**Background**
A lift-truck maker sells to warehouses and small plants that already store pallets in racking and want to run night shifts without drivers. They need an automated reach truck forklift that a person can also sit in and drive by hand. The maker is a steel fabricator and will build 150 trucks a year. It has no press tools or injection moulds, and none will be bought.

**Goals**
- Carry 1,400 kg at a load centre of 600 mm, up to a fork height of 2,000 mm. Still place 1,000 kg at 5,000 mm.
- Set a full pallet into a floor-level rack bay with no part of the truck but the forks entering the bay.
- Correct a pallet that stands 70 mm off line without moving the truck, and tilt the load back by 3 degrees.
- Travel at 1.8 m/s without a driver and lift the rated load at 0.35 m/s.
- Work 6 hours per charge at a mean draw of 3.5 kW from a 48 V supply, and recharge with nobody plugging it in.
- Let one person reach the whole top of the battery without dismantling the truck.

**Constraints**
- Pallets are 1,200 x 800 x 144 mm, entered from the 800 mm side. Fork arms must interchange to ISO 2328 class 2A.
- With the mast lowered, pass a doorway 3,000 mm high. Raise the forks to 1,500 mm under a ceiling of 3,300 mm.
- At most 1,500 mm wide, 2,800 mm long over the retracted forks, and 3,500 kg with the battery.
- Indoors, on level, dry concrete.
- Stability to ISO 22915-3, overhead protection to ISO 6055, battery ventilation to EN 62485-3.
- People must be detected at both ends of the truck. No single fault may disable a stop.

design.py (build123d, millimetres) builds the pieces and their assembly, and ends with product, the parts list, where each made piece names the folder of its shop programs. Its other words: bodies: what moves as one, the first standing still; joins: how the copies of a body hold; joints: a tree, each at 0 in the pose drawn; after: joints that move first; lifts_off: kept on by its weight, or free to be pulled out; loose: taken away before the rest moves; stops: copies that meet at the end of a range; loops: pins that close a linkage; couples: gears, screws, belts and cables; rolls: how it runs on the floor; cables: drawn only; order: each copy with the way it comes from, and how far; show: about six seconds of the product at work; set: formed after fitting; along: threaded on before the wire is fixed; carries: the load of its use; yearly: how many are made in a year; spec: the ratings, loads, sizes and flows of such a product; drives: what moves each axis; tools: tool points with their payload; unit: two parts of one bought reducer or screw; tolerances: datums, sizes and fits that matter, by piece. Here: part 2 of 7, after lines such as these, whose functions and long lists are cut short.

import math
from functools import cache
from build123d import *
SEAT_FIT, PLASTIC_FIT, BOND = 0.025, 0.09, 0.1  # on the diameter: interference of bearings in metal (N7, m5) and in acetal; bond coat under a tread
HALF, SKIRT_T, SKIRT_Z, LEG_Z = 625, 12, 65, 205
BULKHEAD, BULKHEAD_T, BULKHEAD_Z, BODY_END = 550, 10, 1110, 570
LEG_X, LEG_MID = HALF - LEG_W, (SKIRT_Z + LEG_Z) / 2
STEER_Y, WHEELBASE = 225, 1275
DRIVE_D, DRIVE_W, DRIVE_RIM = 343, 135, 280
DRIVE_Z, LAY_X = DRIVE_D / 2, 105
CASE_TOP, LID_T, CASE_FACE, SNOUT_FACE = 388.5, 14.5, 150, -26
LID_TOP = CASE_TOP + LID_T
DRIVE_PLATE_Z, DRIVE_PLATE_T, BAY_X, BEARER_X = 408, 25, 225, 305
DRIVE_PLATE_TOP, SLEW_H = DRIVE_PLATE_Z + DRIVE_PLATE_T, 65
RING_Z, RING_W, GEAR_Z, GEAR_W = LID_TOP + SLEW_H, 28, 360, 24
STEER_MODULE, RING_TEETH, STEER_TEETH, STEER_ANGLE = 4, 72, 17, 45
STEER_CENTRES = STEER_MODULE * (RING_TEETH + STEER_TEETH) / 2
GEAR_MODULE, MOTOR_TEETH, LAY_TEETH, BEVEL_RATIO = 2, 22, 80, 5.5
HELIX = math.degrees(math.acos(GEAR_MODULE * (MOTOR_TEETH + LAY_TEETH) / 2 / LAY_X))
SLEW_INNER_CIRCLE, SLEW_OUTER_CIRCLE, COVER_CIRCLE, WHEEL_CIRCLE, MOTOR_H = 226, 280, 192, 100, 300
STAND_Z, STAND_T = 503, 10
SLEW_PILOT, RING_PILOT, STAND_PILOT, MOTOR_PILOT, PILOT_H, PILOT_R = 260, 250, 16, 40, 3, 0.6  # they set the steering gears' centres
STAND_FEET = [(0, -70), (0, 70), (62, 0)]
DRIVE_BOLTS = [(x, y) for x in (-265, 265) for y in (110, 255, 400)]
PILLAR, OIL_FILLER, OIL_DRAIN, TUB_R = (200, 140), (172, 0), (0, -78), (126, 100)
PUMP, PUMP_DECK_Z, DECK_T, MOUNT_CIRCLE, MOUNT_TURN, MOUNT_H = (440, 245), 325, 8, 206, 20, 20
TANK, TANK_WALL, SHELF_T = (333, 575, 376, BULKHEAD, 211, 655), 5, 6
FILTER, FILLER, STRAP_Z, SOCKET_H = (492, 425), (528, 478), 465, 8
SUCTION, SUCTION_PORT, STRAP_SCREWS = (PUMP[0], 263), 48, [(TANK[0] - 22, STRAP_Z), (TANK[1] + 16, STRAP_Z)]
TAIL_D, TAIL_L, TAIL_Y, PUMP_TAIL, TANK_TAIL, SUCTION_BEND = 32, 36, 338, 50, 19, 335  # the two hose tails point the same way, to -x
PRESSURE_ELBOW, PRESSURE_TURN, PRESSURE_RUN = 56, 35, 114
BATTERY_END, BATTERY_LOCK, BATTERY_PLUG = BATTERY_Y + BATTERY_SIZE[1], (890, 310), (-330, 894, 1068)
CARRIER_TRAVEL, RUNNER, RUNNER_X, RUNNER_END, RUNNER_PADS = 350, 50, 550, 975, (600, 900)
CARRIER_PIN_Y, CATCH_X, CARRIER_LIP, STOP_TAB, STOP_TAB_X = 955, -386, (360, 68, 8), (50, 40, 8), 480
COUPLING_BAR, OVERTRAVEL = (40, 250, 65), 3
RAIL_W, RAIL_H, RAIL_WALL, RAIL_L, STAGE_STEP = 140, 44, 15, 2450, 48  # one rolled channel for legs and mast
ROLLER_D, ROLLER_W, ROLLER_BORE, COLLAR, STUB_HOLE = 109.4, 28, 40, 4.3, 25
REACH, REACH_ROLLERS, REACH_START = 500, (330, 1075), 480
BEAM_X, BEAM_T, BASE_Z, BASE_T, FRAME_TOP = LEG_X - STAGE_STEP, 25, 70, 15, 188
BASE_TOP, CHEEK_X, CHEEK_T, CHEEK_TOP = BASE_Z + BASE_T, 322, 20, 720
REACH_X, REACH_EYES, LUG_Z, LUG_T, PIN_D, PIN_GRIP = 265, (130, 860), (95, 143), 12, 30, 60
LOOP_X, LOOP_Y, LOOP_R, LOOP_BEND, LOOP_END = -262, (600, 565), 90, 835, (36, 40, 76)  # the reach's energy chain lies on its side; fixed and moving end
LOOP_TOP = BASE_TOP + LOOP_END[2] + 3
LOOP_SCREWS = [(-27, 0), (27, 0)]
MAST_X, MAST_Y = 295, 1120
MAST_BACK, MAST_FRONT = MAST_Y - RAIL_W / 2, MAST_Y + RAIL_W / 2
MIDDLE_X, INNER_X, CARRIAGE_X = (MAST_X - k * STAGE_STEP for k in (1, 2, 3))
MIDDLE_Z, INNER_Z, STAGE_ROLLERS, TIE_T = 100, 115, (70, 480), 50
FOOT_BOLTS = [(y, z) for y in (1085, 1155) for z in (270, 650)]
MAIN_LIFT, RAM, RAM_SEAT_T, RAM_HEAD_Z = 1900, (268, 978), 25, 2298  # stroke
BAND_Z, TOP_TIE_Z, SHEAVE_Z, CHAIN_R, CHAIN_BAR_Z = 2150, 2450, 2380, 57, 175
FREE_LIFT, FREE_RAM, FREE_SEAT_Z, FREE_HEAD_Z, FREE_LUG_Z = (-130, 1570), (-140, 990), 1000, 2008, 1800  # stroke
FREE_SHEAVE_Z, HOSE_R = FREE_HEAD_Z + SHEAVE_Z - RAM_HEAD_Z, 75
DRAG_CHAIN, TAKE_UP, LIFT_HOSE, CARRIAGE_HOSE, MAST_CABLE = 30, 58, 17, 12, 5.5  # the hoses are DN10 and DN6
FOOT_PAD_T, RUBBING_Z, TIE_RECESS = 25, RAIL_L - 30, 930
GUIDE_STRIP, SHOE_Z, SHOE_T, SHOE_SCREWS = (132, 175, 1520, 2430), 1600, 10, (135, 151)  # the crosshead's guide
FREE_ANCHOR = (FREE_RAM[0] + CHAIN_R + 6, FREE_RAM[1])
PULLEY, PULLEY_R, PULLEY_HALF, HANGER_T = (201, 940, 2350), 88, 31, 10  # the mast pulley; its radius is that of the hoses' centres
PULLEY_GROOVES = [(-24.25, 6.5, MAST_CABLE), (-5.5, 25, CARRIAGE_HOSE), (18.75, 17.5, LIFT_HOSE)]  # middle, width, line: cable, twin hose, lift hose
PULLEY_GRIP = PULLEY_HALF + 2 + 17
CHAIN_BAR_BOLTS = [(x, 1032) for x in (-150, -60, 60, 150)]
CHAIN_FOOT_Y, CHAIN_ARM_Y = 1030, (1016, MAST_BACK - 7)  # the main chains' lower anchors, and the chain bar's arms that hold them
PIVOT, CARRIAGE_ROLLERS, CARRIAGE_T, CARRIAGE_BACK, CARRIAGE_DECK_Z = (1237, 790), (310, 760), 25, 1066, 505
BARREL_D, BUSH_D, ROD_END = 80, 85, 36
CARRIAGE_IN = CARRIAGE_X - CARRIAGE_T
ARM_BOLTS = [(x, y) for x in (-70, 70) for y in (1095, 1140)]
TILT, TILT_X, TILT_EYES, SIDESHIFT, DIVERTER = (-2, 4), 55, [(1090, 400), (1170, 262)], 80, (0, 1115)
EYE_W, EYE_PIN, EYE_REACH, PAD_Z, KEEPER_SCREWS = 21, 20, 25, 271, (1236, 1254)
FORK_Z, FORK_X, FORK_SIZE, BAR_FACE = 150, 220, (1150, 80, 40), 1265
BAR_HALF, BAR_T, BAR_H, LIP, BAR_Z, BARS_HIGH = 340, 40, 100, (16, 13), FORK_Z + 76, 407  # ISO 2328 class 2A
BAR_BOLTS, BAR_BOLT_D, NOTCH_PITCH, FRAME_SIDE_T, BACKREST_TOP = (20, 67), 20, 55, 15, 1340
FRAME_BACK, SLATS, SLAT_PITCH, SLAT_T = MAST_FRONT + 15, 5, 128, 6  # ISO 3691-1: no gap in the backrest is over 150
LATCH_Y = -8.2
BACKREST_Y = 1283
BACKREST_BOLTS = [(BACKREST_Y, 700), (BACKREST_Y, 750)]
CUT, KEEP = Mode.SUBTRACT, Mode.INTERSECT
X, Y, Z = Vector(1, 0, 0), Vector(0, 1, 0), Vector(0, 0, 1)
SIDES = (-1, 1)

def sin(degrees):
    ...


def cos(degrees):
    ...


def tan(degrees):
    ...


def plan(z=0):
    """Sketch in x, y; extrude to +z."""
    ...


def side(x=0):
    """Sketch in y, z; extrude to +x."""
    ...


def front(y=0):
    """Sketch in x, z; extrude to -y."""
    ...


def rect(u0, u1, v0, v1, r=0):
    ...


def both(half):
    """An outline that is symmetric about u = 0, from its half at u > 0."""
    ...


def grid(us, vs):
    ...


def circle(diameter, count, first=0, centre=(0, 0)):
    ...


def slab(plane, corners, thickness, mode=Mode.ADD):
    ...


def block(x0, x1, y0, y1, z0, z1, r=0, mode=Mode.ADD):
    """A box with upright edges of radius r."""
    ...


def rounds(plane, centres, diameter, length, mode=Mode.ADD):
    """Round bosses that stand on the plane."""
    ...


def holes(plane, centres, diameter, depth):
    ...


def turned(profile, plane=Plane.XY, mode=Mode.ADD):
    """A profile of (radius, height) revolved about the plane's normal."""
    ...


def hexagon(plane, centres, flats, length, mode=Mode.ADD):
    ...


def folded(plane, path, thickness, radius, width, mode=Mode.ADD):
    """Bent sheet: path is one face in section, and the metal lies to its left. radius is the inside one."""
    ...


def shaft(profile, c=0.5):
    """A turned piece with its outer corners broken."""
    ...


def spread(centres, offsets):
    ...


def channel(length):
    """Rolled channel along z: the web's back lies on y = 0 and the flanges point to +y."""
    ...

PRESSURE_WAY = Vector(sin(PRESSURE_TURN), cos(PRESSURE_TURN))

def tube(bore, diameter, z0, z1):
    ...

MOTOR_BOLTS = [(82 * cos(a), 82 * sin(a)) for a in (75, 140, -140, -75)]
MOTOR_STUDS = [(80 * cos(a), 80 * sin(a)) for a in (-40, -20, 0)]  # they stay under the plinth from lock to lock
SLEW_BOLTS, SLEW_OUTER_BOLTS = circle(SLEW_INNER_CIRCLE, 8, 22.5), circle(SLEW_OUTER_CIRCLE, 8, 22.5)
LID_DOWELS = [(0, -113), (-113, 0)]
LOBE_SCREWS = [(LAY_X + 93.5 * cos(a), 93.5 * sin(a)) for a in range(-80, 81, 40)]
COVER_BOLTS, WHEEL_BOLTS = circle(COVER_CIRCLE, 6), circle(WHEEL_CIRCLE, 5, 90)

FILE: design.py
STEERING = Pos(0, STEER_Y) * Rot(0, 0, STEER_ANGLE) * Pos(STEER_CENTRES, 0)  # the pinion's axis
STAND_SPOTS = [tuple((STEERING * Pos(*p)).position)[:2] for p in STAND_FEET]
AXLE_PLANE = Plane((0, 0, DRIVE_Z), Y, X)
# At either lock the gear lid's lobe meets the head of an M12 screw under the drive plate
STEER_STOPS = [(-(TUB_R[1] + 9) * cos(20), STEER_Y + s * (LAY_X + (TUB_R[1] + 9) * sin(20))) for s in SIDES]


def teeth(module, count, width, helix=0, backlash=0.2):
    """Involute teeth of 20 degrees, one of them on +x at z = 0."""
    pitch, pressure = module * count / 2 / cos(helix), math.atan(tan(20) / cos(helix))
    base, root, tip = pitch * math.cos(pressure), pitch - 1.25 * module, pitch + module
    involute = lambda r: math.tan(a := math.acos(min(base / r, 1))) - a
    half = lambda r: math.pi / 2 / count - backlash / 2 / pitch + involute(pitch) - involute(r)
    spot = lambda r, angle: (r * math.cos(angle), r * math.sin(angle))
    radii = [max(base, root) + (tip - max(base, root)) * (k / 4) ** 1.5 for k in range(5)]
    edges, blend = [], 0.38 * module * (base > root)
    for k in range(count):
        mid, step = math.tau * k / count, math.tau / count
        for way in SIDES:
            edges.append(Edge.make_spline([spot(r, mid + way * half(r)) for r in radii]))
            if base > root:
                edges.append(Edge.make_spline([spot(r, mid + way * (half(base) + out / root)) for r, out in ((root, blend), (root + blend / 3, 0.4 * blend), (root + 0.87 * blend, 0.13 * blend), (base, 0))]))
        edges.append(Edge.make_three_point_arc(spot(tip, mid - half(tip)), spot(tip, mid), spot(tip, mid + half(tip))))
        edges.append(Edge.make_three_point_arc(spot(root, mid + half(root) + blend / root), spot(root, mid + step / 2), spot(root, mid + step - half(root) - blend / root)))
    face = Face(Wire(edges))
    add(Solid.extrude_linear_with_rotation(face, (0, 0, 0), Z * width, math.degrees(width * tan(helix) / pitch)) if helix else Solid.extrude(face, Z * width))


def keyed_bore(diameter, key, depth, width):
    """Bore with a DIN 6885 keyway toward +x."""
    turned([(0, 0), (diameter / 2 + 0.5, 0), (diameter / 2, 0.5), (diameter / 2, width - 0.5), (diameter / 2 + 0.5, width), (0, width)], mode=CUT)
    block(0, diameter / 2 + depth, -key / 2, key / 2, 0, width, mode=CUT)


CIRCLIP_GROOVES = {20: 19, 25: 23.9}  # DIN 471


def keyed_end(diameter, key, z0, z1):
    """A bought shaft's end with its key fitted, and a groove for the circlip."""
    seat, groove = diameter / 2 - 0.01, CIRCLIP_GROOVES[diameter] / 2
    turned([(0, z1), (seat, z1), (seat, z0), (groove, z0), (groove, z0 - 1.3), (seat, z0 - 1.3), (seat, z0 - 3), (0, z0 - 3)])
    block(0, diameter / 2 + 2.5, 0.02 - key / 2, key / 2 - 0.02, z0 + 2, z1 - 2)


@cache
def make_gear(module, count, width, helix, bore, key, depth):
    with BuildPart() as gear:
        teeth(module, count, width, helix)
        keyed_bore(bore, key, depth, width)
    return gear.part


MOTOR_PINION = (GEAR_MODULE, MOTOR_TEETH, GEAR_W, HELIX, 20, 6, 2.8)
HELICAL_WHEEL = (GEAR_MODULE, LAY_TEETH, GEAR_W, -HELIX, 25, 8, 3.3)
STEERING_PINION = (STEER_MODULE, STEER_TEETH, RING_W, 0, 25, 8, 3.3)


@cache
def make_ring_gear():
    with BuildPart() as gear:
        teeth(STEER_MODULE, RING_TEETH, RING_W)
        holes(plan(0), [(0, 0)], 204, RING_W)
        turned([(0, 0), (RING_PILOT / 2, 0), (RING_PILOT / 2, PILOT_H, PILOT_R), (0, PILOT_H)], mode=CUT)
        holes(plan(0), SLEW_BOLTS, 11, RING_W)
    return gear.part


@cache
def make_drive_plate():
    centre = (0, STEER_Y)
    with BuildPart() as plate:
        slab(plan(0), both([(150, 60, 10), (BEARER_X, 75, 15), (BEARER_X, 440, 15)]), DRIVE_PLATE_T)
        holes(plan(0), [centre], SLEW_PILOT, DRIVE_PLATE_T)
        holes(plan(0), spread([centre], SLEW_OUTER_BOLTS), 10, DRIVE_PLATE_T)
        holes(plan(0), DRIVE_BOLTS, 17.5, DRIVE_PLATE_T)
        holes(plan(0), STAND_SPOTS, 10, DRIVE_PLATE_T)
        holes(plan(DRIVE_PLATE_T - PILOT_H - 1), STAND_SPOTS, STAND_PILOT, PILOT_H + 1)
        holes(plan(0), [PILLAR], 8, DRIVE_PLATE_T)
        holes(plan(0), STEER_STOPS, 12, DRIVE_PLATE_T)
        holes(plan(0), spread([centre], [OIL_FILLER]), 26, DRIVE_PLATE_T)  # over the filler plug
    return plate.part


@cache
def make_slewing_ring(outer):
    """The outer ring has a spigot for the drive plate, the inner one for the ring gear."""
    low, high, top, gap = DRIVE_PLATE_TOP - LID_TOP, SLEW_H - 3, SLEW_H + PILOT_H, 0.05 * outer
    r, spigot = (RING_PILOT - 0.1) / 2 + gap, (SLEW_PILOT - 0.1) / 2
    race = [(r, low + 10 - gap), (r + 3, low + 10 - gap), (r + 3, high - 12 + gap), (r, high - 12 + gap)]
    with BuildPart() as ring:
        if outer:
            turned([(150, high), (150, low), (spigot, low), (spigot, low - PILOT_H), (spigot - 1, low - PILOT_H - 1), (r, low - PILOT_H - 1), *race, (r, high)])
            holes(plan(low), SLEW_OUTER_BOLTS, 11, high)
            holes(plan(high - 11), SLEW_OUTER_BOLTS, 17, 11)
        else:
            turned([(102, top), (102, 0), (r, 0), *race, (r, top - 0.8), (r - 0.8, top)])
            holes(plan(0), SLEW_BOLTS, 11, top)
            holes(plan(0), LID_DOWELS, 8.2, 10)
    return ring.part


NECK_SEAT, TUB_FLOOR, TUB_UNDER = 268, 357, 346
NECK_CLIP, LEAD_IN = TUB_FLOOR - 6, 1


def drum(plane, diameter, low, high, square=""):
    """A round boss whose ends fall away 1.2 degrees from the parting on y = 0, or are square where they are machined."""
    r, across = diameter / 2 + 1, Y.cross(plane.z_dir)
    rim = [(r, low + r * tan(1.2) * (square != "low")), (r, high - r * tan(1.2) * (square != "high"))]
    with BuildPart() as boss:
        rounds(plane.offset(low), [(0, 0)], diameter, high - low)
        slab(Plane(plane.origin - across * r, Y, across), [(0, low), *rim, (0, high), *[(-u, v) for u, v in rim[::-1]]], 2 * r, KEEP)
    return boss.part


def tub_outline(z, height):
    """Round the motor pinion and the helical wheel, with straight flanks."""
    lean, centres = math.degrees(math.asin((TUB_R[0] - TUB_R[1]) / LAY_X)), (0, LAY_X)
    flank = [(x + r * sin(lean), r * cos(lean)) for x, r in zip(centres, TUB_R)]
    for x, r in zip(centres, TUB_R):
        rounds(plan(z), [(x, 0)], 2 * r, height)
    slab(plan(z), [*flank, *[(x, -y) for x, y in flank[::-1]]], height)


def case_body(stock=0):
    """The casting's outside, parted on y = 0; the pattern has stock on its three faces."""
    top, fall = CASE_TOP + stock, 130 * tan(1.2)
    tub_outline(TUB_UNDER, top - TUB_UNDER)
    rim = [(130, TUB_UNDER + fall), (130, top - fall * bool(stock))]
    slab(side(-130), [(0, TUB_UNDER), *rim, (0, top), *[(-y, z) for y, z in rim[::-1]]], 350, KEEP)
    with BuildPart() as neck:  # it flares into the tub, but stays clear of the tyre
        for z, a, b in ((245, 35, 58), (285, 35, 58), (315, 38, 63), (335, 46, 76), (350, 57, 88)):
            with BuildSketch(plan(z)):
                with Locations((73 + a, 0)):
                    Ellipse(a, b)
        loft(ruled=True)
    add(neck.part)
    add(drum(AXLE_PLANE, 208, 71, CASE_FACE + stock, "" if stock else "high"))
    fillet([e for e in edges(Select.NEW) if e.center().Z > DRIVE_Z + 60], 3)
    add(drum(AXLE_PLANE, 102, SNOUT_FACE - stock, 80, "" if stock else "low"))
    fillet(edges(Select.NEW), 5)


def case_room():
    """The cored oil room."""
    turned([(0, TUB_FLOOR - 3), (16, TUB_FLOOR - 3), (22, TUB_FLOOR), (100, TUB_FLOOR, 5), (100, CASE_TOP + 6), (0, CASE_TOP + 6)], mode=CUT)
    turned([(0, TUB_FLOOR), (87, TUB_FLOOR, 5), (87, CASE_TOP + 6), (0, CASE_TOP + 6)], Plane((LAY_X, 0, 0)), CUT)
    holes(plan(240), [(LAY_X, 0)], 41, TUB_FLOOR - 239)
    turned([(0, SNOUT_FACE - 6), (33, SNOUT_FACE - 6), (33, 84), (88, 84, 4), (88, CASE_FACE + 6), (0, CASE_FACE + 6)], AXLE_PLANE, CUT)


@cache
def make_gear_case():
    """EN-GJS-500-7: the neck and the tub carry the wheel's load 105 mm off its line."""
    with BuildPart() as case:
        case_body()
        case_room()
        holes(plan(NECK_SEAT), [(LAY_X, 0)], 47 - SEAT_FIT, 100)  # two 32005 bearings
        holes(plan(NECK_CLIP), [(LAY_X, 0)], 49.5, 1.85)  # DIN 472 groove; the circlip takes the bevel pinion's thrust
        holes(AXLE_PLANE.offset(SNOUT_FACE), [(0, 0)], 75 - SEAT_FIT, 32)  # 32009 bearing and seal
        holes(AXLE_PLANE.offset(CASE_FACE - 8), [(0, 0)], 180, 8)  # side cover's register
        holes(AXLE_PLANE.offset(CASE_FACE - 14), COVER_BOLTS, 6, 14)
        holes(plan(CASE_TOP - 16), SLEW_BOLTS[1:-1], 10, 16)
        holes(plan(CASE_TOP - 12), LID_DOWELS, 8, 12)
        holes(plan(CASE_TOP - 12), LOBE_SCREWS, 6, 12)
        for mouth, bore in ((Plane((LAY_X, 0, TUB_FLOOR), X, -Z), 47), (AXLE_PLANE.offset(SNOUT_FACE), 75)):
            turned([(0, 0), (bore / 2 + LEAD_IN, 0), (bore / 2 - 1, LEAD_IN + 1), (0, LEAD_IN + 1)], mouth, CUT)
    return case.part


@cache
def make_gear_lid(stock=0):
    # Lid and side cover lie on liquid flange sealant, the lid with its ground face; the oil stands up to the helical wheel
    face, thickness = plan(-stock), LID_T + stock
    with BuildPart() as lid:
        tub_outline(-stock, thickness)
        holes(face, [OIL_FILLER], 12, thickness)
        holes(face, [(0, 0)], 50, thickness)
        holes(face, SLEW_BOLTS[1:-1], 11, thickness)
        holes(face, [SLEW_BOLTS[0], SLEW_BOLTS[-1]], 10, thickness)
        holes(face, MOTOR_BOLTS, 9, thickness)
        holes(face, LID_DOWELS, 8, thickness)
        holes(face, LOBE_SCREWS, 6.6, thickness)
    return lid.part


BORE_62 = (62 - SEAT_FIT) / 2
SIDE_COVER = [(28, -6), (89.97, -6), (89.97, 0), (104, 0), (104, 9), (42, 9), (42, 40), (BORE_62, 40), (BORE_62, 0), (28, 0)]


@cache
def make_side_cover():
    """Seat for a 32007 bearing and its cap."""
    with BuildPart() as cover:
        shaft(SIDE_COVER)
        holes(plan(0), COVER_BOLTS, 6.6, 9)
        holes(plan(-6), [OIL_DRAIN], 12, 15)
    return cover.part


HUB_FACE, CROWN_SEAT, KEY_SEAT_R, SHIM_T = -44, 60, 20, 1
CROWN_KEY, LAYSHAFT_KEY = (12, 8, 15, 64, 144), (8, 7, 8.5, GEAR_Z + 1, GEAR_Z + GEAR_W - 1)  # DIN 6885 A: width, height, floor, ends

GROUND_SEATS = [(55, -28, -14), (45 + SEAT_FIT, -14, 8), (35, 148, 167)]  # seal and bearings: diameter, from, to


def keyway(width, height, floor, start, end, mode=CUT):
    with BuildSketch(side(floor)) as slot:
        with Locations((0, (start + end) / 2)):
            SlotOverall(end - start, width, 90)
    extrude(slot.sketch, amount=height, mode=mode)


@cache
def make_wheel_shaft(stock=0):
    """One shim on its shoulder sets the bevel gears' mesh, one behind the crown wheel the bearings' preload."""
    seal, near, far = ([(d / 2 + stock, z) for z in ends] for d, *ends in GROUND_SEATS)
    shoulder = CROWN_SEAT - SHIM_T
    with BuildPart() as axle:
        shaft([(0, HUB_FACE - 12), (29.97, HUB_FACE - 12), (29.97, HUB_FACE), (64, HUB_FACE), (64, -28), *seal, *near, (22, 8.5), (22, shoulder), (KEY_SEAT_R, shoulder), (KEY_SEAT_R, 148), *far, (0, 167)], 0.4)
        holes(plan(HUB_FACE), WHEEL_BOLTS, 14, 16)
        holes(plan(167 - 24), [(0, 0)], 12, 24)
        keyway(*CROWN_KEY)
    return axle.part


@cache
def make_key(width, height, floor, start, end):
    with BuildPart() as key:
        keyway(width, height, floor, start, end, Mode.ADD)
    return key.part


DRIVE_HUB = [(30, -60), (112, -60), (122, -DRIVE_W / 2), (DRIVE_RIM / 2, -DRIVE_W / 2), (DRIVE_RIM / 2, DRIVE_W / 2), (127, DRIVE_W / 2), (124, -36), (116, HUB_FACE), (30, HUB_FACE)]


@cache
def make_drive_hub():
    with BuildPart() as hub:
        shaft(DRIVE_HUB, 1)
        holes(plan(-60), WHEEL_BOLTS, 15.5, 16)
    return hub.part


@cache
def make_bevel_pinion():
    with BuildPart() as pinion:
        seat, groove, top = (25 + SEAT_FIT) / 2, CIRCLIP_GROOVES[25] / 2, GEAR_Z + GEAR_W
        turned([(0, 232), (14, 232), (19.4, 259), (16, 262), (16, NECK_SEAT - SHIM_T), (seat, NECK_SEAT - SHIM_T), (seat, top), (groove, top), (groove, top + 1.3), (12.5, top + 1.3), (12.5, top + 3), (0, top + 3)])
        keyway(*LAYSHAFT_KEY)
    return pinion.part


@cache
def make_circlip(diameter):
    with BuildPart() as clip:
        tube(CIRCLIP_GROOVES[diameter], diameter + 5, 0, 1.2)
        block(-16, 0, -2, 2, 0, 1.2, mode=CUT)
    return clip.part


@cache
def make_bore_circlip():
    with BuildPart() as clip:
        tube(41, 49.5, 0, 1.75)
        block(-26, 0, -4, 4, 0, 1.75, mode=CUT)
    return clip.part


@cache
def make_lip_seal():
    """Drawn at its free sizes: the lip presses on the shaft, the rubber coat in the bore."""
    with BuildPart() as seal:
        turned([(28, 0), (37.65, 0), (37.65, 10), (34, 10), (34, 3), (31, 3), (31, 9), (28.5, 9), (27.1, 7), (28, 4)])
    return seal.part


@cache
def make_crown_wheel():
    with BuildPart() as wheel:
        turned([(KEY_SEAT_R, CROWN_SEAT), (30, CROWN_SEAT), (30, 128), (58, 128), (60.5, LAY_X + 14.5), (84, LAY_X + 19.2), (85, 140), (25, 140), (25, CASE_FACE - SHIM_T), (KEY_SEAT_R, CASE_FACE - SHIM_T)])
        block(0, KEY_SEAT_R + 3.3, -6.02, 6.02, CROWN_SEAT, CASE_FACE, mode=CUT)
    return wheel.part


def motor_shell(diameter, length, bore, ribs):
    """A stator pack between two end shields, the upper one vented."""
    r = diameter / 2
    turned([(bore / 2, 0), (r, 0), (r, 36), (r - 4, 36), (r - 4, length - 66), (r, length - 66), (r, length, 4), (bore / 2, length), (bore / 2, length - 20), (r - 42, length - 20), (r - 42, 25), (bore / 2, 25)])
    holes(plan(length - 54), circle(diameter + 2, ribs, 7), 13, 42)


@cache
def make_traction_stator():
    with BuildPart() as motor:
        motor_shell(200, MOTOR_H, 25.1, 18)
        tube(25.1, 49.8, -10, 0)
        holes(plan(0), MOTOR_BOLTS, 8, 18)
        holes(plan(MOTOR_H - 14), circle(112, 3), 6, 14)
        rounds(plan(MOTOR_H), MOTOR_STUDS, 14, 10)  # U, V, W
    return motor.part


@cache
def make_traction_rotor():
    """With its fan, and the hub of the brake disc."""
    with BuildPart() as rotor:
        turned([(0, -19), (12.5, -19), (12.5, 25.2), (25, 25.2), (25, 50), (57.5, 50), (57.5, 230), (20, 230), (20, 250), (55, 262), (55, 268), (20, 268), (20, MOTOR_H - 20.2), (12.5, MOTOR_H - 20.2), (12.5, MOTOR_H + 8), (45, MOTOR_H + 8), (45, MOTOR_H + 16), (0, MOTOR_H + 16)])
        keyed_end(20, 6, GEAR_Z - LID_TOP, GEAR_Z + GEAR_W - LID_TOP)
    return rotor.part


@cache
def make_parking_brake():
    with BuildPart() as brake:
        turned([(46, 0), (63, 0), (63, 56, 2), (22, 56), (22, 16.45), (46, 16.45)])  # air gap 0.45
        holes(plan(0), circle(112, 3), 6.6, 56)
    return brake.part


GEARMOTOR_BOLTS = circle(70, 4, 45)


@cache
def make_steering_stand():
    with BuildPart() as stand:
        slab(plan(0), both([(84, -48, 12), (84, 16, 12), (16, 78, 12)]), STAND_T)
        holes(plan(0), [(0, 0)], MOTOR_PILOT, STAND_T)
        holes(plan(0), GEARMOTOR_BOLTS, 6.6, STAND_T)
        holes(plan(0), [(v, u) for u, v in STAND_FEET], 11, STAND_T)
        holes(plan(0), [(v, u) for u, v in STAND_FEET], STAND_PILOT, PILOT_H + 1)
    return stand.part


@cache
def make_stand_spacer():
    """A spigot at each end."""
    length, spigot = STAND_Z - DRIVE_PLATE_TOP, (STAND_PILOT - 0.04) / 2
    with BuildPart() as spacer:
        shaft([(5.5, -PILOT_H), (spigot, -PILOT_H), (spigot, 0), (12.5, 0), (12.5, length), (spigot, length), (spigot, length + PILOT_H), (5.5, length + PILOT_H)])
    return spacer.part


@cache
def make_steering_motor(shaft_only):
    spigot = (MOTOR_PILOT - 0.04) / 2
    with BuildPart() as motor:
        if shaft_only:
            turned([(0, -17), (15, -17), (15, 20), (20, 20), (20, 40), (0, 40)])
            keyed_end(25, 8, RING_Z - STAND_Z - STAND_T, RING_Z + RING_W - STAND_Z - STAND_T)
        else:
            turned([(15.05, -8), (spigot - 0.8, -8), (spigot, -7.2), (spigot, 0), (45, 0), (45, 75), (50, 75), (50, 100), (47, 100), (47, 170), (50, 170), (50, 196, 5), (0, 196), (0, 40.1), (20.1, 40.1), (20.1, 19.9), (15.05, 19.9)])
            holes(plan(176), circle(102, 12), 9, 12)
            holes(plan(0), GEARMOTOR_BOLTS, 6, 14)
    return motor.part


# ---------------------------------------------------------------- reach frame
@cache
def make_reach_base():
    half = BEAM_X - BEAM_T
    with BuildPart() as base:
        block(-half, half, REACH_START, MAST_FRONT, 0, BASE_T)
        holes(plan(0), [(REACH_X, REACH_EYES[1])], 60, BASE_T)
        holes(plan(0), spread([(LOOP_X + 2 * LOOP_R, LOOP_Y[1])], LOOP_SCREWS), 6, BASE_T)
        block(0, 170, 560, 880, 0, BASE_T, 60, CUT)
    return base.part


@cache
def make_reach_beam():
    tail = REACH_ROLLERS[0] - 55
    with BuildPart() as beam:
        slab(side(-BEAM_T / 2), [(tail, BASE_Z, 30), (MAST_FRONT, BASE_Z), (MAST_FRONT, FRAME_TOP, 30), (tail, FRAME_TOP, 30)], BEAM_T)
        holes(side(-BEAM_T / 2), grid(REACH_ROLLERS, [LEG_MID]), STUB_HOLE + 0.2, BEAM_T)
    return beam.part


REACH_RIBS = (620, 1020)


@cache
def make_carrier_catch():
    """The lock pin idles along the slot; then the rest of the reach stroke draws the battery out from under the console.
    The slot's front end has the carrier home before the reach cylinder bottoms."""
    idle = REACH - CARRIER_TRAVEL
    with BuildPart() as catch:
        block(BEAM_T - BEAM_X, -CHEEK_X - CHEEK_T, CARRIER_PIN_Y - idle - 40, REACH_RIBS[1] - 20, -15, 0)
        block(CATCH_X - 12, CATCH_X + 12, CARRIER_PIN_Y - idle - 11, CARRIER_PIN_Y + 10 - OVERTRAVEL, -15, 0, 11, CUT)
    return catch.part


@cache
def make_loop_shelf():
    """Welded to the bulkhead; the energy chain's fixed end hangs under it."""
    with BuildPart() as shelf:
        folded(side(-35), [(BULKHEAD - 6, LEG_Z + 30), (BULKHEAD - 6, LOOP_TOP), (LOOP_Y[0] + 24, LOOP_TOP)], 6, 6, 70)
        holes(plan(LOOP_TOP), spread([(0, LOOP_Y[0])], LOOP_SCREWS), 6, 6)
    return shelf.part


@cache
def make_loop_end():
    """End link of the energy chain, with its two ears."""
    width, length, height = LOOP_END
    with BuildPart() as link:
        block(-width / 2, width / 2, -length / 2, length / 2, 0, height)
        block(-35, 35, -10, 10, 0, 5, 4)
        block(6 - width / 2, width / 2 - 6, -length / 2, length / 2, 6, height - 6, mode=CUT)
        holes(plan(0), LOOP_SCREWS, 6.6, 5)
    return link.part


@cache
def make_mast_cheek():
    back = BATTERY_END + 3
    with BuildPart() as cheek:
        slab(side(-CHEEK_T / 2), [(REACH_START, BASE_TOP), (MAST_FRONT, BASE_TOP), (MAST_FRONT, CHEEK_TOP, 15), (back, CHEEK_TOP, 15), (back, FRAME_TOP, 30), (REACH_START, FRAME_TOP, 10)], CHEEK_T)
        holes(side(-CHEEK_T / 2), FOOT_BOLTS, 22, CHEEK_T)
    return cheek.part


@cache
def make_plate(length, width, thickness):
    """Plain ribs and ties."""
    with BuildPart() as plate:
        block(-length / 2, length / 2, 0, width, 0, thickness)
    return plate.part


@cache
def make_reach_lug():
    reach = CHEEK_X - REACH_X
    with BuildPart() as lug:
        slab(plan(0), [(reach, -70), (reach, 70), (-34, 30, 22), (-34, -30, 22)], LUG_T)
        holes(plan(0), [(0, 0)], PIN_D + 0.4, LUG_T)
    return lug.part


@cache
def make_pin(grip):
    """For the sheaves and the reach cylinder's eyes."""
    with BuildPart() as pin:
        shaft([(0, -4), (19, -4), (19, 0), (PIN_D / 2 - 0.01, 0), (PIN_D / 2 - 0.01, grip - 1), (0, grip - 1)])
        holes(plan(grip - 25), [(0, 0)], 12, 24)
    return pin.part


@cache
def make_roller_stub():
    with BuildPart() as stub:
        shaft([(0, -14), (12.4, -14), (12.4, 0), (30, 0), (30, COLLAR), (ROLLER_BORE / 2, COLLAR), (ROLLER_BORE / 2, COLLAR + ROLLER_W - 1), (0, COLLAR + ROLLER_W - 1)])
    return stub.part


@cache
def make_roller():
    # It turns on its own bearing, and is chosen by size and shimmed to its rail; drawn as one piece, fast on its stub
    with BuildPart() as roller:
        turned([(ROLLER_BORE / 2 + 1, 0), (ROLLER_D / 2, 0, 1.5), (ROLLER_D / 2, ROLLER_W, 3), (36, ROLLER_W), (36, ROLLER_W - 1), ((ROLLER_BORE - 0.04) / 2, ROLLER_W - 1), ((ROLLER_BORE - 0.04) / 2, 1)])
    return roller.part


def barrel(diameter, length, bore, rod, room):
    """A cylinder's barrel along z; its piston runs between the two heights of room."""
    turned([(0, 0), (diameter / 2, 0), (diameter / 2, length, 2), (rod / 2 + 0.05, length), (rod / 2 + 0.05, room[1]), (bore / 2 + 0.05, room[1]), (bore / 2 + 0.05, room[0]), (0, room[0])])


def piston_rod(bore, rod, start, piston, end):
    turned([(0, start), (bore / 2, start), (bore / 2, start + piston), (rod / 2, start + piston), (rod / 2, end), (0, end)])


def eye(z):
    rounds(front(17.8), [(0, z)], 56, 35.6)
    holes(front(17.8), [(0, z)], PIN_D + 0.05, 35.6)


@cache
def make_reach_cylinder(rod):
    length = REACH_EYES[1] - REACH_EYES[0]
    with BuildPart() as cylinder:
        if rod:
            piston_rod(50, 30, 20, 40, length - 65)
            eye(length - 45)
        else:
            barrel(60, 620, 50, 30, (20, 60 + REACH))
            block(-16, 16, -17, 17, -25, 0)
            eye(-45)
            rounds(front(-27), [(0, 30), (0, 585)], 20, 13)  # ports
    return cylinder.part


# ---------------------------------------------------------------- mast
CARRIAGE_STOP_Z = CARRIAGE_ROLLERS[1] + FREE_LIFT[1] + ROLLER_D / 2 + 19  # 10 beyond the ram's own stroke
RUBBING_PADS = [(s * (RAIL_W - RAIL_WALL) / 2, RUBBING_Z) for s in SIDES]


@cache
def make_mast_rail(stage):
    """stage: 0 outer, 1 middle, 2 inner."""
    with BuildPart() as rail:
        channel(RAIL_L)
        if stage:
            holes(front(RAIL_WALL), grid([0], STAGE_ROLLERS), STUB_HOLE, RAIL_WALL)
        if stage == 2:
            holes(front(RAIL_WALL), [(0, CARRIAGE_STOP_Z - INNER_Z)], 12, RAIL_WALL)
        else:
            holes(front(RAIL_H), RUBBING_PADS, 8, 10)
    return rail.part


@cache
def make_rubbing_pad():
    """In the flanges' tips at a rail's head; the next stage's back slides on it."""
    high = STAGE_STEP - RAIL_H - 0.5
    with BuildPart() as pad:
        shaft([(0, -8), (4.02, -8), (4.02, 0), (7, 0), (7, high), (0, high)])
    return pad.part


@cache
def make_foot_pad(thickness, hole):
    """The pad on the outer rail, and the shim, chosen to suit, that fills the gap to the cheek."""
    with BuildPart() as pad:
        slab(side(0), rect(MAST_BACK + 8, MAST_FRONT - 8, 220, 700, 10), thickness)
        holes(side(0), FOOT_BOLTS, hole, thickness)
    return pad.part


FOOT_PAD, MAST_SHIM = (FOOT_PAD_T, 20), (CHEEK_X - MAST_X - FOOT_PAD_T, 22)
RAMS, DRAW_WIRE, WIRE_OUTLET = [(s * RAM[0], RAM[1]) for s in SIDES], (-20, 968), 122


@cache
def make_ram_seat():
    with BuildPart() as seat:
        slab(plan(0), both([(MAST_X + 5, 952, 8), (MAST_X + 5, MAST_BACK), (MIDDLE_X + 4, MAST_BACK), (MIDDLE_X + 4, MAST_BACK - 4)]), RAM_SEAT_T)
        holes(plan(0), RAMS, 20, RAM_SEAT_T)
        holes(plan(0), [DRAW_WIRE], 8, RAM_SEAT_T)
    return seat.part


@cache
def make_wire_encoder():
    """Drum case on a foot; the wire leaves upward over the stud."""
    with BuildPart() as unit:
        block(-30, 30, -14, 14, 0, 18)
        slab(side(-40), rect(-68, 14, 18, 106, 12), 80)
        rounds(plan(90), [(0, 0)], 14, WIRE_OUTLET - 90)
        stud(8, 14)
    return unit.part


@cache
def make_mast_band():
    """The outer stage's top tie, which anchors the chains."""
    with BuildPart() as band:
        slab(plan(0), both([(MAST_X + 30, 885, 60), (MAST_X + 30, MAST_FRONT, 8), (MAST_X, MAST_FRONT), (MAST_X, MAST_BACK + 10), (MAST_X + 6, MAST_BACK), (MAST_X + 6, 942, 8), (170, 942), (160, TIE_RECESS, 10)]), TIE_T)
        holes(plan(0), [(x, y - CHAIN_R) for x, y in RAMS], 17.5, TIE_T)
        x, y = PULLEY[0], PULLEY[1] - PULLEY_R + LIFT_HOSE / 2 + 0.5  # the hoses are clipped to a lug under their pulley
        block(x - PULLEY_HALF - 8, x + PULLEY_HALF + 8, y, 900, 0, TIE_T, 8)
    return band.part

@cache
def make_ram_steady():
    with BuildPart() as steady:
        block(-34, 50, -34, 34, 0, 5, 6)
        holes(plan(0), [(0, 0)], 56.6, 5)
    return steady.part


@cache
def make_middle_foot():
    with BuildPart() as tie:
        slab(plan(0), both([(200, 985, 15), (232, 1018), (MIDDLE_X, 1018), (MIDDLE_X, MAST_BACK), (INNER_X + 4, MAST_BACK), (INNER_X + 4, MAST_BACK - 4)]), TIE_T)
    return tie.part


@cache
def make_middle_head():
    with BuildPart() as tie:
        slab(plan(0), both([(MAST_X + 5, 885, 60), (MAST_X + 5, MAST_BACK - 4, 5), (MIDDLE_X, MAST_BACK - 4), (MIDDLE_X, MAST_BACK), (INNER_X + 4, MAST_BACK), (INNER_X + 4, 1030), (218, 1015), (218, TIE_RECESS, 15)]), TIE_T)
    return tie.part


@cache
def make_head_cheek():
    with BuildPart() as cheek:
        slab(side(-5), rect(-35, 35, 0, TOP_TIE_Z - RAM_HEAD_Z), 10)
        holes(side(-5), [(0, SHEAVE_Z - RAM_HEAD_Z)], PIN_D + 0.4, 10)
    return cheek.part


@cache
def make_head_block():
    with BuildPart() as head:
        block(-20, 20, -35, 35, 0, 20)
        holes(plan(0), [(0, 0)], 20, 20)
    return head.part


@cache
def make_crosshead_cheek(tail):
    """The front cheek reaches down to the guide shoe, which stays on its strip when the crosshead stands above the rails."""
    pulley, rise, foot = HOSE_R - FREE_RAM[0], FREE_SHEAVE_Z - FREE_HEAD_Z, SHOE_Z - 6 - FREE_HEAD_Z
    x0, x1 = SHOE_SCREWS[0] - 9 - FREE_RAM[0], SHOE_SCREWS[1] + 9 - FREE_RAM[0]
    end = [(x0, rise - 32, 30), (x0, foot, 5), (x1, foot, 5), (x1, rise + 32, 25)] if tail else [(pulley + 32, rise - 32, 25), (pulley + 32, rise + 32, 25)]
    with BuildPart() as cheek:
        slab(front(5), [(-35, 0), (35, 0), (70, rise - 32, 30), *end, (-35, rise + 32, 25)], 10)
        holes(front(5), [(0, rise), (pulley, rise)], PIN_D + 0.4, 10)
        if tail:
            holes(front(5), [(x - FREE_RAM[0], foot + 6 + SHOE_T / 2) for x in SHOE_SCREWS], 5.5, 10)
    return cheek.part


SHOE_BACK = FREE_RAM[1] + PIN_GRIP / 2


@cache
def make_guide_strip():
    x0, x1, z0, z1 = GUIDE_STRIP
    with BuildPart() as strip:
        slab(front(MAST_BACK), rect(x0, x1, z0, z1), 8)
    return strip.part


@cache
def make_guide_shoe():
    """Its jaws lie on both faces of the guide strip, so that the crosshead can't turn on its ram."""
    throat, tip, end = GUIDE_STRIP[0] - 3, GUIDE_STRIP[0] + 19, SHOE_SCREWS[1] + 8
    near, far = MAST_BACK - 8.6, MAST_BACK + 0.6
    with BuildPart() as shoe:
        slab(plan(0), [(throat - 8, SHOE_BACK, 3), (end, SHOE_BACK), (end, near, 1), (throat, near, 1), (throat, far, 1), (tip, far, 1), (tip, far + 8, 2), (throat - 8, far + 8, 3)], SHOE_T)
        holes(front(SHOE_BACK + 13), grid(SHOE_SCREWS, [SHOE_T / 2]), 5, 13)
    return shoe.part


@cache
def make_sheave(tread, flange, groove, half, fit):
    """Seat for an SL04 5006 bearing, 55 x 34."""
    with BuildPart() as sheave:
        shaft([((55 - fit) / 2, -half), (flange, -half), (flange, -groove / 2), (tread, -groove / 2), (tread, groove / 2), (flange, groove / 2), (flange, half), (25, half), (25, 17), ((55 - fit) / 2, 17)])
    return sheave.part


CHAIN_SHEAVE = (CHAIN_R - 9, CHAIN_R, 33, 19, 2 * SEAT_FIT)  # ISO 4347 for LH1244: tread of five pitches, groove 1.05 times the pins' 30.8
HOSE_PULLEY = (HOSE_R - DRAG_CHAIN / 2, HOSE_R + 4, DRAG_CHAIN + 2, 19, PLASTIC_FIT)
PULLEY_SPACER, SHEAVE_SHIM = (30.2, 42, PULLEY_GRIP - 34), 3


@cache
def make_mast_pulley():
    """Each line has its own groove, and all run on one radius; seat for an SL04 5006 bearing."""
    seat, flange = (55 - PLASTIC_FIT) / 2, PULLEY_R + 6
    grooves = [(r, z + s * width / 2) for z, width, d in PULLEY_GROOVES for r, s in ((flange, -1), (PULLEY_R - d / 2, -1), (PULLEY_R - d / 2, 1), (flange, 1))]
    with BuildPart() as pulley:
        shaft([(seat, -PULLEY_HALF), (flange, -PULLEY_HALF), *grooves, (flange, PULLEY_HALF), (25, PULLEY_HALF), (25, 17), (seat, 17)])
    return pulley.part


@cache
def make_pulley_hanger():
    # Under the middle stage's head tie; the mast pulley's pin is bolted to it
    _, y, z = PULLEY
    with BuildPart() as hanger:
        slab(side(-HANGER_T), [(886, TOP_TIE_Z), (922, TOP_TIE_Z), (y + 21, z + 5, 20), (y + 21, z - 24, 20), (886, z - 24, 40)], HANGER_T)
        holes(side(-HANGER_T), [(y, z)], 13.5, HANGER_T)
    return hanger.part


@cache
def make_main_ram(rod):
    length = RAM_HEAD_Z - BASE_TOP - RAM_SEAT_T
    with BuildPart() as ram:
        if rod:
            piston_rod(48, 45, 30, 80, length)
            rounds(plan(length), [(0, 0)], 20, 19)
        else:
            barrel(56, length - 48, 48, 45, (30, 110 + MAIN_LIFT))
            rounds(plan(-22), [(0, 0)], 20, 22)
    return ram.part


LUG_SCREWS = [(10 - INNER_X, FREE_LUG_Z + s * 25) for s in SIDES]


@cache
def make_free_ram(rod):
    """The barrel carries the chain's anchor lug, and a lug that steadies it."""
    length, lug = FREE_HEAD_Z - FREE_SEAT_Z, FREE_LUG_Z - FREE_SEAT_Z
    with BuildPart() as ram:
        if rod:
            piston_rod(70, 65, 20 - FREE_LIFT[0] / 2, 35, length)
            rounds(plan(length), [(0, 0)], 20, 19)
        else:
            block(-70, -30, -16, 16, lug - 130, lug - 90, 4)
            block(-59, -15, 35, 45, lug - 40, lug + 40)
            block(-30, -15, 25, 35, lug - 40, lug + 40)
            holes(plan(0), [(0, 0)], 76, length)
            barrel(80, length + FREE_LIFT[0] / 2 - 5, 70, 65, (20, 55 + (FREE_LIFT[1] - FREE_LIFT[0]) / 2))
            rounds(plan(-20), [(0, 0)], 24.8, 20)
            holes(plan(lug - 130), [(-CHAIN_R, 0)], 16, 40)
            holes(front(45), [(x - FREE_RAM[0], z - FREE_SEAT_Z) for x, z in LUG_SCREWS], 11, 10)
    return ram.part


@cache
def make_free_ram_seat():
    with BuildPart() as seat:
        slab(plan(-25), [(-INNER_X, MAST_BACK), (-INNER_X, 953, 8), (-101, 953, 20), (-101, MAST_BACK, 5)], 25)
        holes(plan(-25), [FREE_RAM], 25.4, 25)
    return seat.part


@cache
def make_seat_gusset():
    with BuildPart() as gusset:
        slab(side(0), [(MAST_BACK, 0), (960, 0), (960, -20), (MAST_BACK - 20, -170), (MAST_BACK, -170)], 15)
    return gusset.part


@cache
def make_ram_bracket():
    """Flush with the rail's back, where the middle stage's rubbing pad runs."""
    with BuildPart() as bracket:
        slab(front(MAST_BACK), rect(-INNER_X, RAIL_H - INNER_X, FREE_LUG_Z - 45, FREE_LUG_Z + 45), 15)
        holes(front(MAST_BACK), LUG_SCREWS, 10, 15)
    return bracket.part


@cache
def make_inner_foot():
    with BuildPart() as tie:
        slab(plan(0), both([(INNER_X - 2, 1005, 15), (INNER_X - 2, MAST_BACK)]), TIE_T)
        holes(plan(0), CHAIN_BAR_BOLTS, 13.5, TIE_T)
    return tie.part


@cache
def make_chain_bar():
    """Its arms are set back: they pass behind the outer rails while the laden stages lean forward."""
    back, face = CHAIN_ARM_Y
    with BuildPart() as bar:
        slab(plan(0), both([(205, 990, 15), (234, back, 10), (RAM[0] + 17, back, 5), (RAM[0] + 17, face, 5), (INNER_X, face, 10), (INNER_X - 15, MAST_BACK - 2, 10)]), TIE_T)
        holes(plan(0), CHAIN_BAR_BOLTS, 12, TIE_T)
        holes(plan(0), [(x, CHAIN_FOOT_Y) for x, _ in RAMS], 16, TIE_T)
    return bar.part


@cache
def make_chain_anchor(length):
    """M16 anchor bolt with a clevis for LH1244 leaf chain."""
    with BuildPart() as anchor:
        rounds(plan(-length), [(0, 0)], 16, length)
        block(-14, 14, -10, 10, 0, 50, 2)
        for x in (-6.7, 6.7):
            block(x - 3.5, x + 3.5, -10, 10, 26, 50, mode=CUT)
        rounds(side(-15.4), [(0, 38)], 8, 30.8)
    return anchor.part


# ---------------------------------------------------------------- carriage, tilt, sideshift and forks
TOOLING_HOLES, ARM_TOOLING_HOLES, BAR_BACK = [(1160, 400), (1160, 640)], [(1200, 400), (1200, 640)], BAR_FACE - BAR_T
PAD_BAR_BACK, PAD_BAR_Z, PADS = BAR_BACK - 30, (235, BAR_Z + BAR_H - 1), [(s * TILT_X, PAD_Z) for s in SIDES]
BAR_BOLT_SPOTS = [(BAR_FACE - BAR_T / 2, z) for k in BAR_BOLTS for z in (BAR_Z + BAR_H - k, BAR_Z + BARS_HIGH - BAR_H + k)]
PALLET_SENSOR = (1268, 195)  # it looks forward at the pallet's outer block


@cache
def make_carriage_side():
    y, z, face = *PIVOT, side(-CARRIAGE_T / 2)
    with BuildPart() as plate:
        slab(face, [(CARRIAGE_BACK, 215, 10), (MAST_FRONT, 215, 20), (MAST_FRONT, z - 90, 40), (y + 62, z - 56, 50), (y + 62, z + 62, 60), (CARRIAGE_BACK, z + 62, 10)], CARRIAGE_T)
        holes(face, grid([MAST_Y], CARRIAGE_ROLLERS), STUB_HOLE + 0.2, CARRIAGE_T)
        holes(face, [PIVOT], BUSH_D, CARRIAGE_T)  # wrapped bush 80 x 85; both seats are bored in line after welding
        holes(face, TOOLING_HOLES, 6.6, CARRIAGE_T)
    return plate.part


@cache
def make_ram_plate():
    """The tilt cylinders' rear lugs hang under it."""
    with BuildPart() as plate:
        block(-CARRIAGE_IN, CARRIAGE_IN, CARRIAGE_BACK, CARRIAGE_BACK + 70, 0, 20)
    return plate.part


@cache
def make_tilt_lug():
    with BuildPart() as lug:
        slab(side(-LUG_T / 2), both([(22, EYE_REACH), (22, -22, 21)]), LUG_T)
        holes(side(-LUG_T / 2), [(0, 0)], EYE_PIN + 0.3, LUG_T)
    return lug.part


@cache
def make_clevis_pin():
    grip, r, groove = EYE_W + 2 * LUG_T + 0.5, (EYE_PIN - 0.04) / 2, CIRCLIP_GROOVES[EYE_PIN] / 2
    with BuildPart() as pin:
        turned([(0, -4), (14, -4), (14, 0), (r, 0), (r, grip), (groove, grip), (groove, grip + 1.3), (r, grip + 1.3), (r, grip + 3.5), (r - 1, grip + 4.5), (0, grip + 4.5)])
    return pin.part


@cache
def make_carriage_deck():
    with BuildPart() as deck:
        block(-CARRIAGE_IN, CARRIAGE_IN, CARRIAGE_BACK, 1160, 0, 25)
        holes(plan(0), ARM_BOLTS, 13.5, 25)
        holes(plan(0), [DIVERTER], 8, 25)
    return deck.part


@cache
def make_anchor_arm():
    """Takes the free-lift chain, the hoses and the height sensor's wire."""
    with BuildPart() as arm:
        block(-97, 97, 957, 1160, -25, 0, 6)
        holes(plan(-25), ARM_BOLTS, 12, 25)
        holes(plan(-25), [FREE_ANCHOR], 17.5, 25)
        holes(plan(-25), [DRAW_WIRE], 6, 12)
    return arm.part


@cache
def make_tilt_arm(bore=BARREL_D):
    y, z, face = *PIVOT, side(-CARRIAGE_T / 2)
    with BuildPart() as arm:
        slab(face, [(1180, 230, 8), (BAR_BACK - 5, 230), (BAR_BACK - 5, z - 80, 15), (y + 57, z - 50, 45), (y + 57, z + 57, 55), (1180, z + 57, 55)], CARRIAGE_T)
        holes(face, [PIVOT], bore, CARRIAGE_T)  # bored in line after welding
        holes(face, ARM_TOOLING_HOLES, 6.6, CARRIAGE_T)
        holes(plan(z), [(0, y)], 10, 57)
    return arm.part


ARM_X = CARRIAGE_IN - 1 - CARRIAGE_T / 2


@cache
def make_pad_bar():
    half = ARM_X - CARRIAGE_T / 2
    with BuildPart() as bar:
        slab(front(PAD_BAR_BACK + 25), rect(-half, half, *PAD_BAR_Z), 25)
        holes(front(PAD_BAR_BACK + 25), PADS, 20, 25)
    return bar.part


@cache
def make_slide_pad():
    """Greased; behind the lower fork bar and under the battery carrier."""
    with BuildPart() as pad:
        shaft([(0, -8), (10.03, -8), (10.03, 0), (28, 0), (28, 4.9), (0, 4.9)])
    return pad.part


@cache
def make_keeper():
    """On the lower fork bar; it hooks behind the pad bar, so that the fork frame can't swing up."""
    back, z = PAD_BAR_BACK - 0.5, BAR_Z + BAR_H
    with BuildPart() as keeper:
        slab(side(-12.5), [(BAR_FACE - 2, z), (BAR_FACE - 2, z + 20), (back - 10, z + 20, 8), (back - 10, z - 21, 3), (back, z - 21), (back, z)], 25)
        holes(plan(z), grid([0], KEEPER_SCREWS), 9, 20)
    return keeper.part


def tilt_link(angle):
    """From the tilt cylinder's rear pin to its front pin, at a tilt of the forks."""
    pivot, (rear, nose) = Vector(0, *PIVOT), (Vector(0, *p) for p in TILT_EYES)
    return pivot + (nose - pivot).rotate(Axis.X, angle) - rear


TILT_LINK = tilt_link(0)
TILT_STROKE = [round(tilt_link(angle).length - TILT_LINK.length, 1) for angle in TILT]
TILT_SWING = [round(tilt_link(angle).get_angle(-Z) - TILT_LINK.get_angle(-Z), 1) for angle in TILT]


@cache
def make_tilt_ram(rod):
    """Double acting, with an eye at each end; z = 0 is the rear pin."""
    piston, eye_z = 34 - TILT_STROKE[0], TILT_LINK.length * rod
    with BuildPart() as ram:
        if rod:
            piston_rod(45, 20, piston, 18, eye_z - 15)
        else:
            barrel(55, 112, 45, 20, (piston + TILT_STROKE[0], piston + 18 + TILT_STROKE[1]))
            block(-30, 30, -30, 30, 0, 24, mode=CUT)
            block(-10, 10, -14, 14, 0, 24)
        rounds(side(-10), [(0, eye_z)], 40, 20)
        holes(side(-10), [(0, eye_z)], EYE_PIN, 20)
    return ram.part


@cache
def make_sideshift_cylinder(rod):
    """Through rod, in long bronze guides that carry the fork frame: 125 MPa in the rod at full load and shift. The barrel is the tilt pivot too."""
    r, end, gland = (BARREL_D - 0.1) / 2, ROD_END / 2, BAR_HALF - SIDESHIFT - 5
    with BuildPart() as cylinder:
        if rod:
            half = [(31.5, 20), (27.5, 20), (27.5, BAR_HALF), (end, BAR_HALF), (end, BAR_HALF + 14), (6, BAR_HALF + 14), (6, BAR_HALF - 12), (0, BAR_HALF - 12)]
        else:
            half = [(r, gland, 2), (27.55, gland), (27.55, 20 + SIDESHIFT), (31.55, 20 + SIDESHIFT)]
        turned([*half, *[(c[0], -c[1], *c[2:]) for c in half[::-1]]])
        if not rod:
            holes(front(BARREL_D / 2), grid([0], (-ARM_X, ARM_X)), 7.1, 5)  # the set screws' dogs take the side thrust
    return cylinder.part


@cache
def make_dog_screw():
    """ISO 4028 M10 x 20."""
    with BuildPart() as screw:
        turned([(0, 0), (5, 0), (5, -14.8), (3.5, -14.8), (3.5, -20), (0, -20)])
        hexagon(plan(-6), [(0, 0)], 5, 6, CUT)
    return screw.part


NOTCHES, FORK_GAP = [k * NOTCH_PITCH for k in range(-5, 6)], FORK_SIZE[1] + 10


@cache
def make_fork_bar(upper):
    """ISO 2328 class 2A bar, lying on its face; the lip is at +y. A fork lifts off at the lower bar's middle."""
    with BuildPart() as bar:
        block(-BAR_HALF, BAR_HALF, 0, BAR_H, 0, BAR_T)
        block(-BAR_HALF, BAR_HALF, BAR_H - LIP[1], BAR_H, LIP[0], BAR_T, mode=CUT)
        for x, half, depth in [(x, 8, 10) for x in NOTCHES] if upper else [(0, FORK_GAP / 2, 2 * LIP[1])]:
            block(x - half, x + half, BAR_H - depth, BAR_H, 0, BAR_T, mode=CUT)
        for x in (-BAR_HALF, BAR_HALF - 29):
            holes(side(x), grid(BAR_BOLTS, [BAR_T / 2]), BAR_BOLT_D, 29)
        if not upper:
            holes(front(18), [(0, BAR_FACE - y) for y in KEEPER_SCREWS], 8, 18)
    return bar.part


@cache
def make_frame_side():
    """Its back edge passes the mast with 12 to spare at either end of the tilt; at full sideshift its bolts go down between the legs."""
    y, z, face = *PIVOT, side(-FRAME_SIDE_T / 2)
    with BuildPart() as plate:
        slab(face, [(BAR_BACK - 2, BAR_Z, 8), (1245, FORK_Z + 15, 8), (1285, FORK_Z + 15, 8), (1301, 640), (1301, z + 41, 15), (FRAME_BACK, z + 41, 30), (FRAME_BACK, z - 50, 500)], FRAME_SIDE_T)
        holes(face, [PIVOT], ROD_END + 0.3, FRAME_SIDE_T)
        holes(face, BAR_BOLT_SPOTS, BAR_BOLT_D + 2, FRAME_SIDE_T)
        holes(face, BACKREST_BOLTS, 10, FRAME_SIDE_T)
        holes(face, [PALLET_SENSOR], 8, FRAME_SIDE_T)
    return plate.part


BACKREST_X, BACKREST_RAIL_Z = BAR_HALF + FRAME_SIDE_T, 880
FORK_GROOVE = [(-5, 20), (630, 20), (1110, 30)]  # on the blade's neutral axis


@cache
def make_backrest_hoop():
    x = BACKREST_X + 10
    with BuildPart() as hoop:
        folded(front(BACKREST_Y + 20), [(x, 670), (x, BACKREST_TOP), (-x, BACKREST_TOP), (-x, 670)], 10, 80, 40)
        holes(side(-x), BACKREST_BOLTS, 11, 2 * x)
    return hoop.part


@cache
def make_fork():
    """ISO 2328 class 2A fork arm; the bar's face is y = 0. Its maker grooves both flanks for the tip sensor's lead, which is potted in."""
    length, width, thick = FORK_SIZE
    low, top, tip = BAR_Z - FORK_Z, BAR_Z + BARS_HIGH - FORK_Z, thick + length
    hooks = [(0, top + 32), (-29, top + 32, 6), (-29, top - 12), (-LIP[0] - 0.3, top - 12), (-LIP[0] - 0.3, top), (0, top), (0, low - 0.5), (-LIP[0] - 0.3, low - 0.5), (-LIP[0] - 0.3, low + 12), (-29, low + 12), (-29, low - 26, 6), (0, low - 26)]
    with BuildPart() as fork:
        slab(side(-width / 2), [(0, 0, 40), (tip - 560, 0), (tip, thick - 14, 2), (tip, thick, 2), (thick, thick, 22), (thick, top + 46, 10), (0, top + 46), *hooks], width)
        slab(plan(0), both([(width / 2, -40), (width / 2, tip - 70, 100), (18, tip, 12)]), 600, KEEP)
        holes(plan(top), [(0, LATCH_Y)], 16, 32)
        socket = Vector(0, tip - 28, thick - 7)
        for s in SIDES:
            slab(side(s * (width / 2 - 2.5) - 2.5), [*[(y, z - 2.5) for y, z in FORK_GROOVE], *[(y, z + 2.5) for y, z in FORK_GROOVE[::-1]]], 5, CUT)
            way = Vector(s * (width / 2 - 2.5), *FORK_GROOVE[-1]) - socket
            holes(Plane(socket, z_dir=way), [(0, 0)], 6, way.length + 14)
        holes(front(tip), [(0, thick - 7)], 8, 30)
    return fork.part


@cache
def make_fork_latch():
    with BuildPart() as latch:
        turned([(0, -40), (7.8, -40, 1), (7.8, -32), (8, -32), (8, 0), (5, 0), (5, 16), (12, 16), (12, 28, 3), (0, 28)])
    return latch.part


# ---------------------------------------------------------------- hydraulics and power
def stud(diameter, length):
    rounds(plan(-length), [(0, 0)], diameter, length)


def hose_tail(root):
    """Along -x, with a bead."""
    r, plane = TAIL_D / 2, Plane(root, Y, -X)
    turned([(0, -15), (r, -15), (r, TAIL_L - 8), (r + 1, TAIL_L - 7), (r + 1, TAIL_L - 5), (r - 1, TAIL_L), (0, TAIL_L)], plane)
    holes(plane.offset(-19), [(0, 0)], TAIL_D - 6, TAIL_L + 19)


@cache
def make_pump_unit():
    """Motor with its gear pump underneath."""
    with BuildPart() as unit:
        turned([(0, 0), (88, 0), (88, 36), (84, 36), (84, 240), (90, 240), (90, 305, 4), (0, 305)])
        holes(plan(250), circle(182, 16, 7), 13, 42)
        rounds(plan(0), circle(MOUNT_CIRCLE, 3, MOUNT_TURN), 34, 10)
        holes(plan(0), circle(MOUNT_CIRCLE, 3, MOUNT_TURN), 9, 10)
        block(-45, 45, -42, 42, -135, 0, 12)
        rounds(side(45), [(0, -90)], 26, 22)  # pressure port, with its elbow
        rounds(Plane((PRESSURE_ELBOW, 0, -90), Z, PRESSURE_WAY), [(0, 0)], 18, 14)
        rounds(side(-PUMP_TAIL), [(0, -90)], 44, 10)  # suction port
        hose_tail((-PUMP_TAIL, 0, -90))
        rounds(plan(305), [(-55, v) for v in (-25, 0, 25)], 14, 10)  # U, V, W
    return unit.part


@cache
def make_rubber_mount():
    with BuildPart() as mount:
        rounds(plan(0), [(0, 0)], 34, MOUNT_H)
        rounds(plan(-8), [(0, 0)], 8, MOUNT_H + 28)
    return mount.part


def tank_body(wall=0):
    x0, x1, y0, y1, z0, z1 = (v - wall * s for v, s in zip(TANK, SIDES * 3))
    with BuildPart() as body:
        block(x0, x1, y0, y1, z0, z1)
        fillet(body.edges(), 24 - wall)
    return body.part


@cache
def make_tank():
    with BuildPart() as tank:
        add(tank_body())
        add(tank_body(TANK_WALL), mode=CUT)
        holes(plan(TANK[5] - TANK_WALL), [FILTER, FILLER], 25, TANK_WALL)
        holes(front(TANK[2] + TANK_WALL), [SUCTION], SUCTION_PORT, TANK_WALL)
    return tank.part
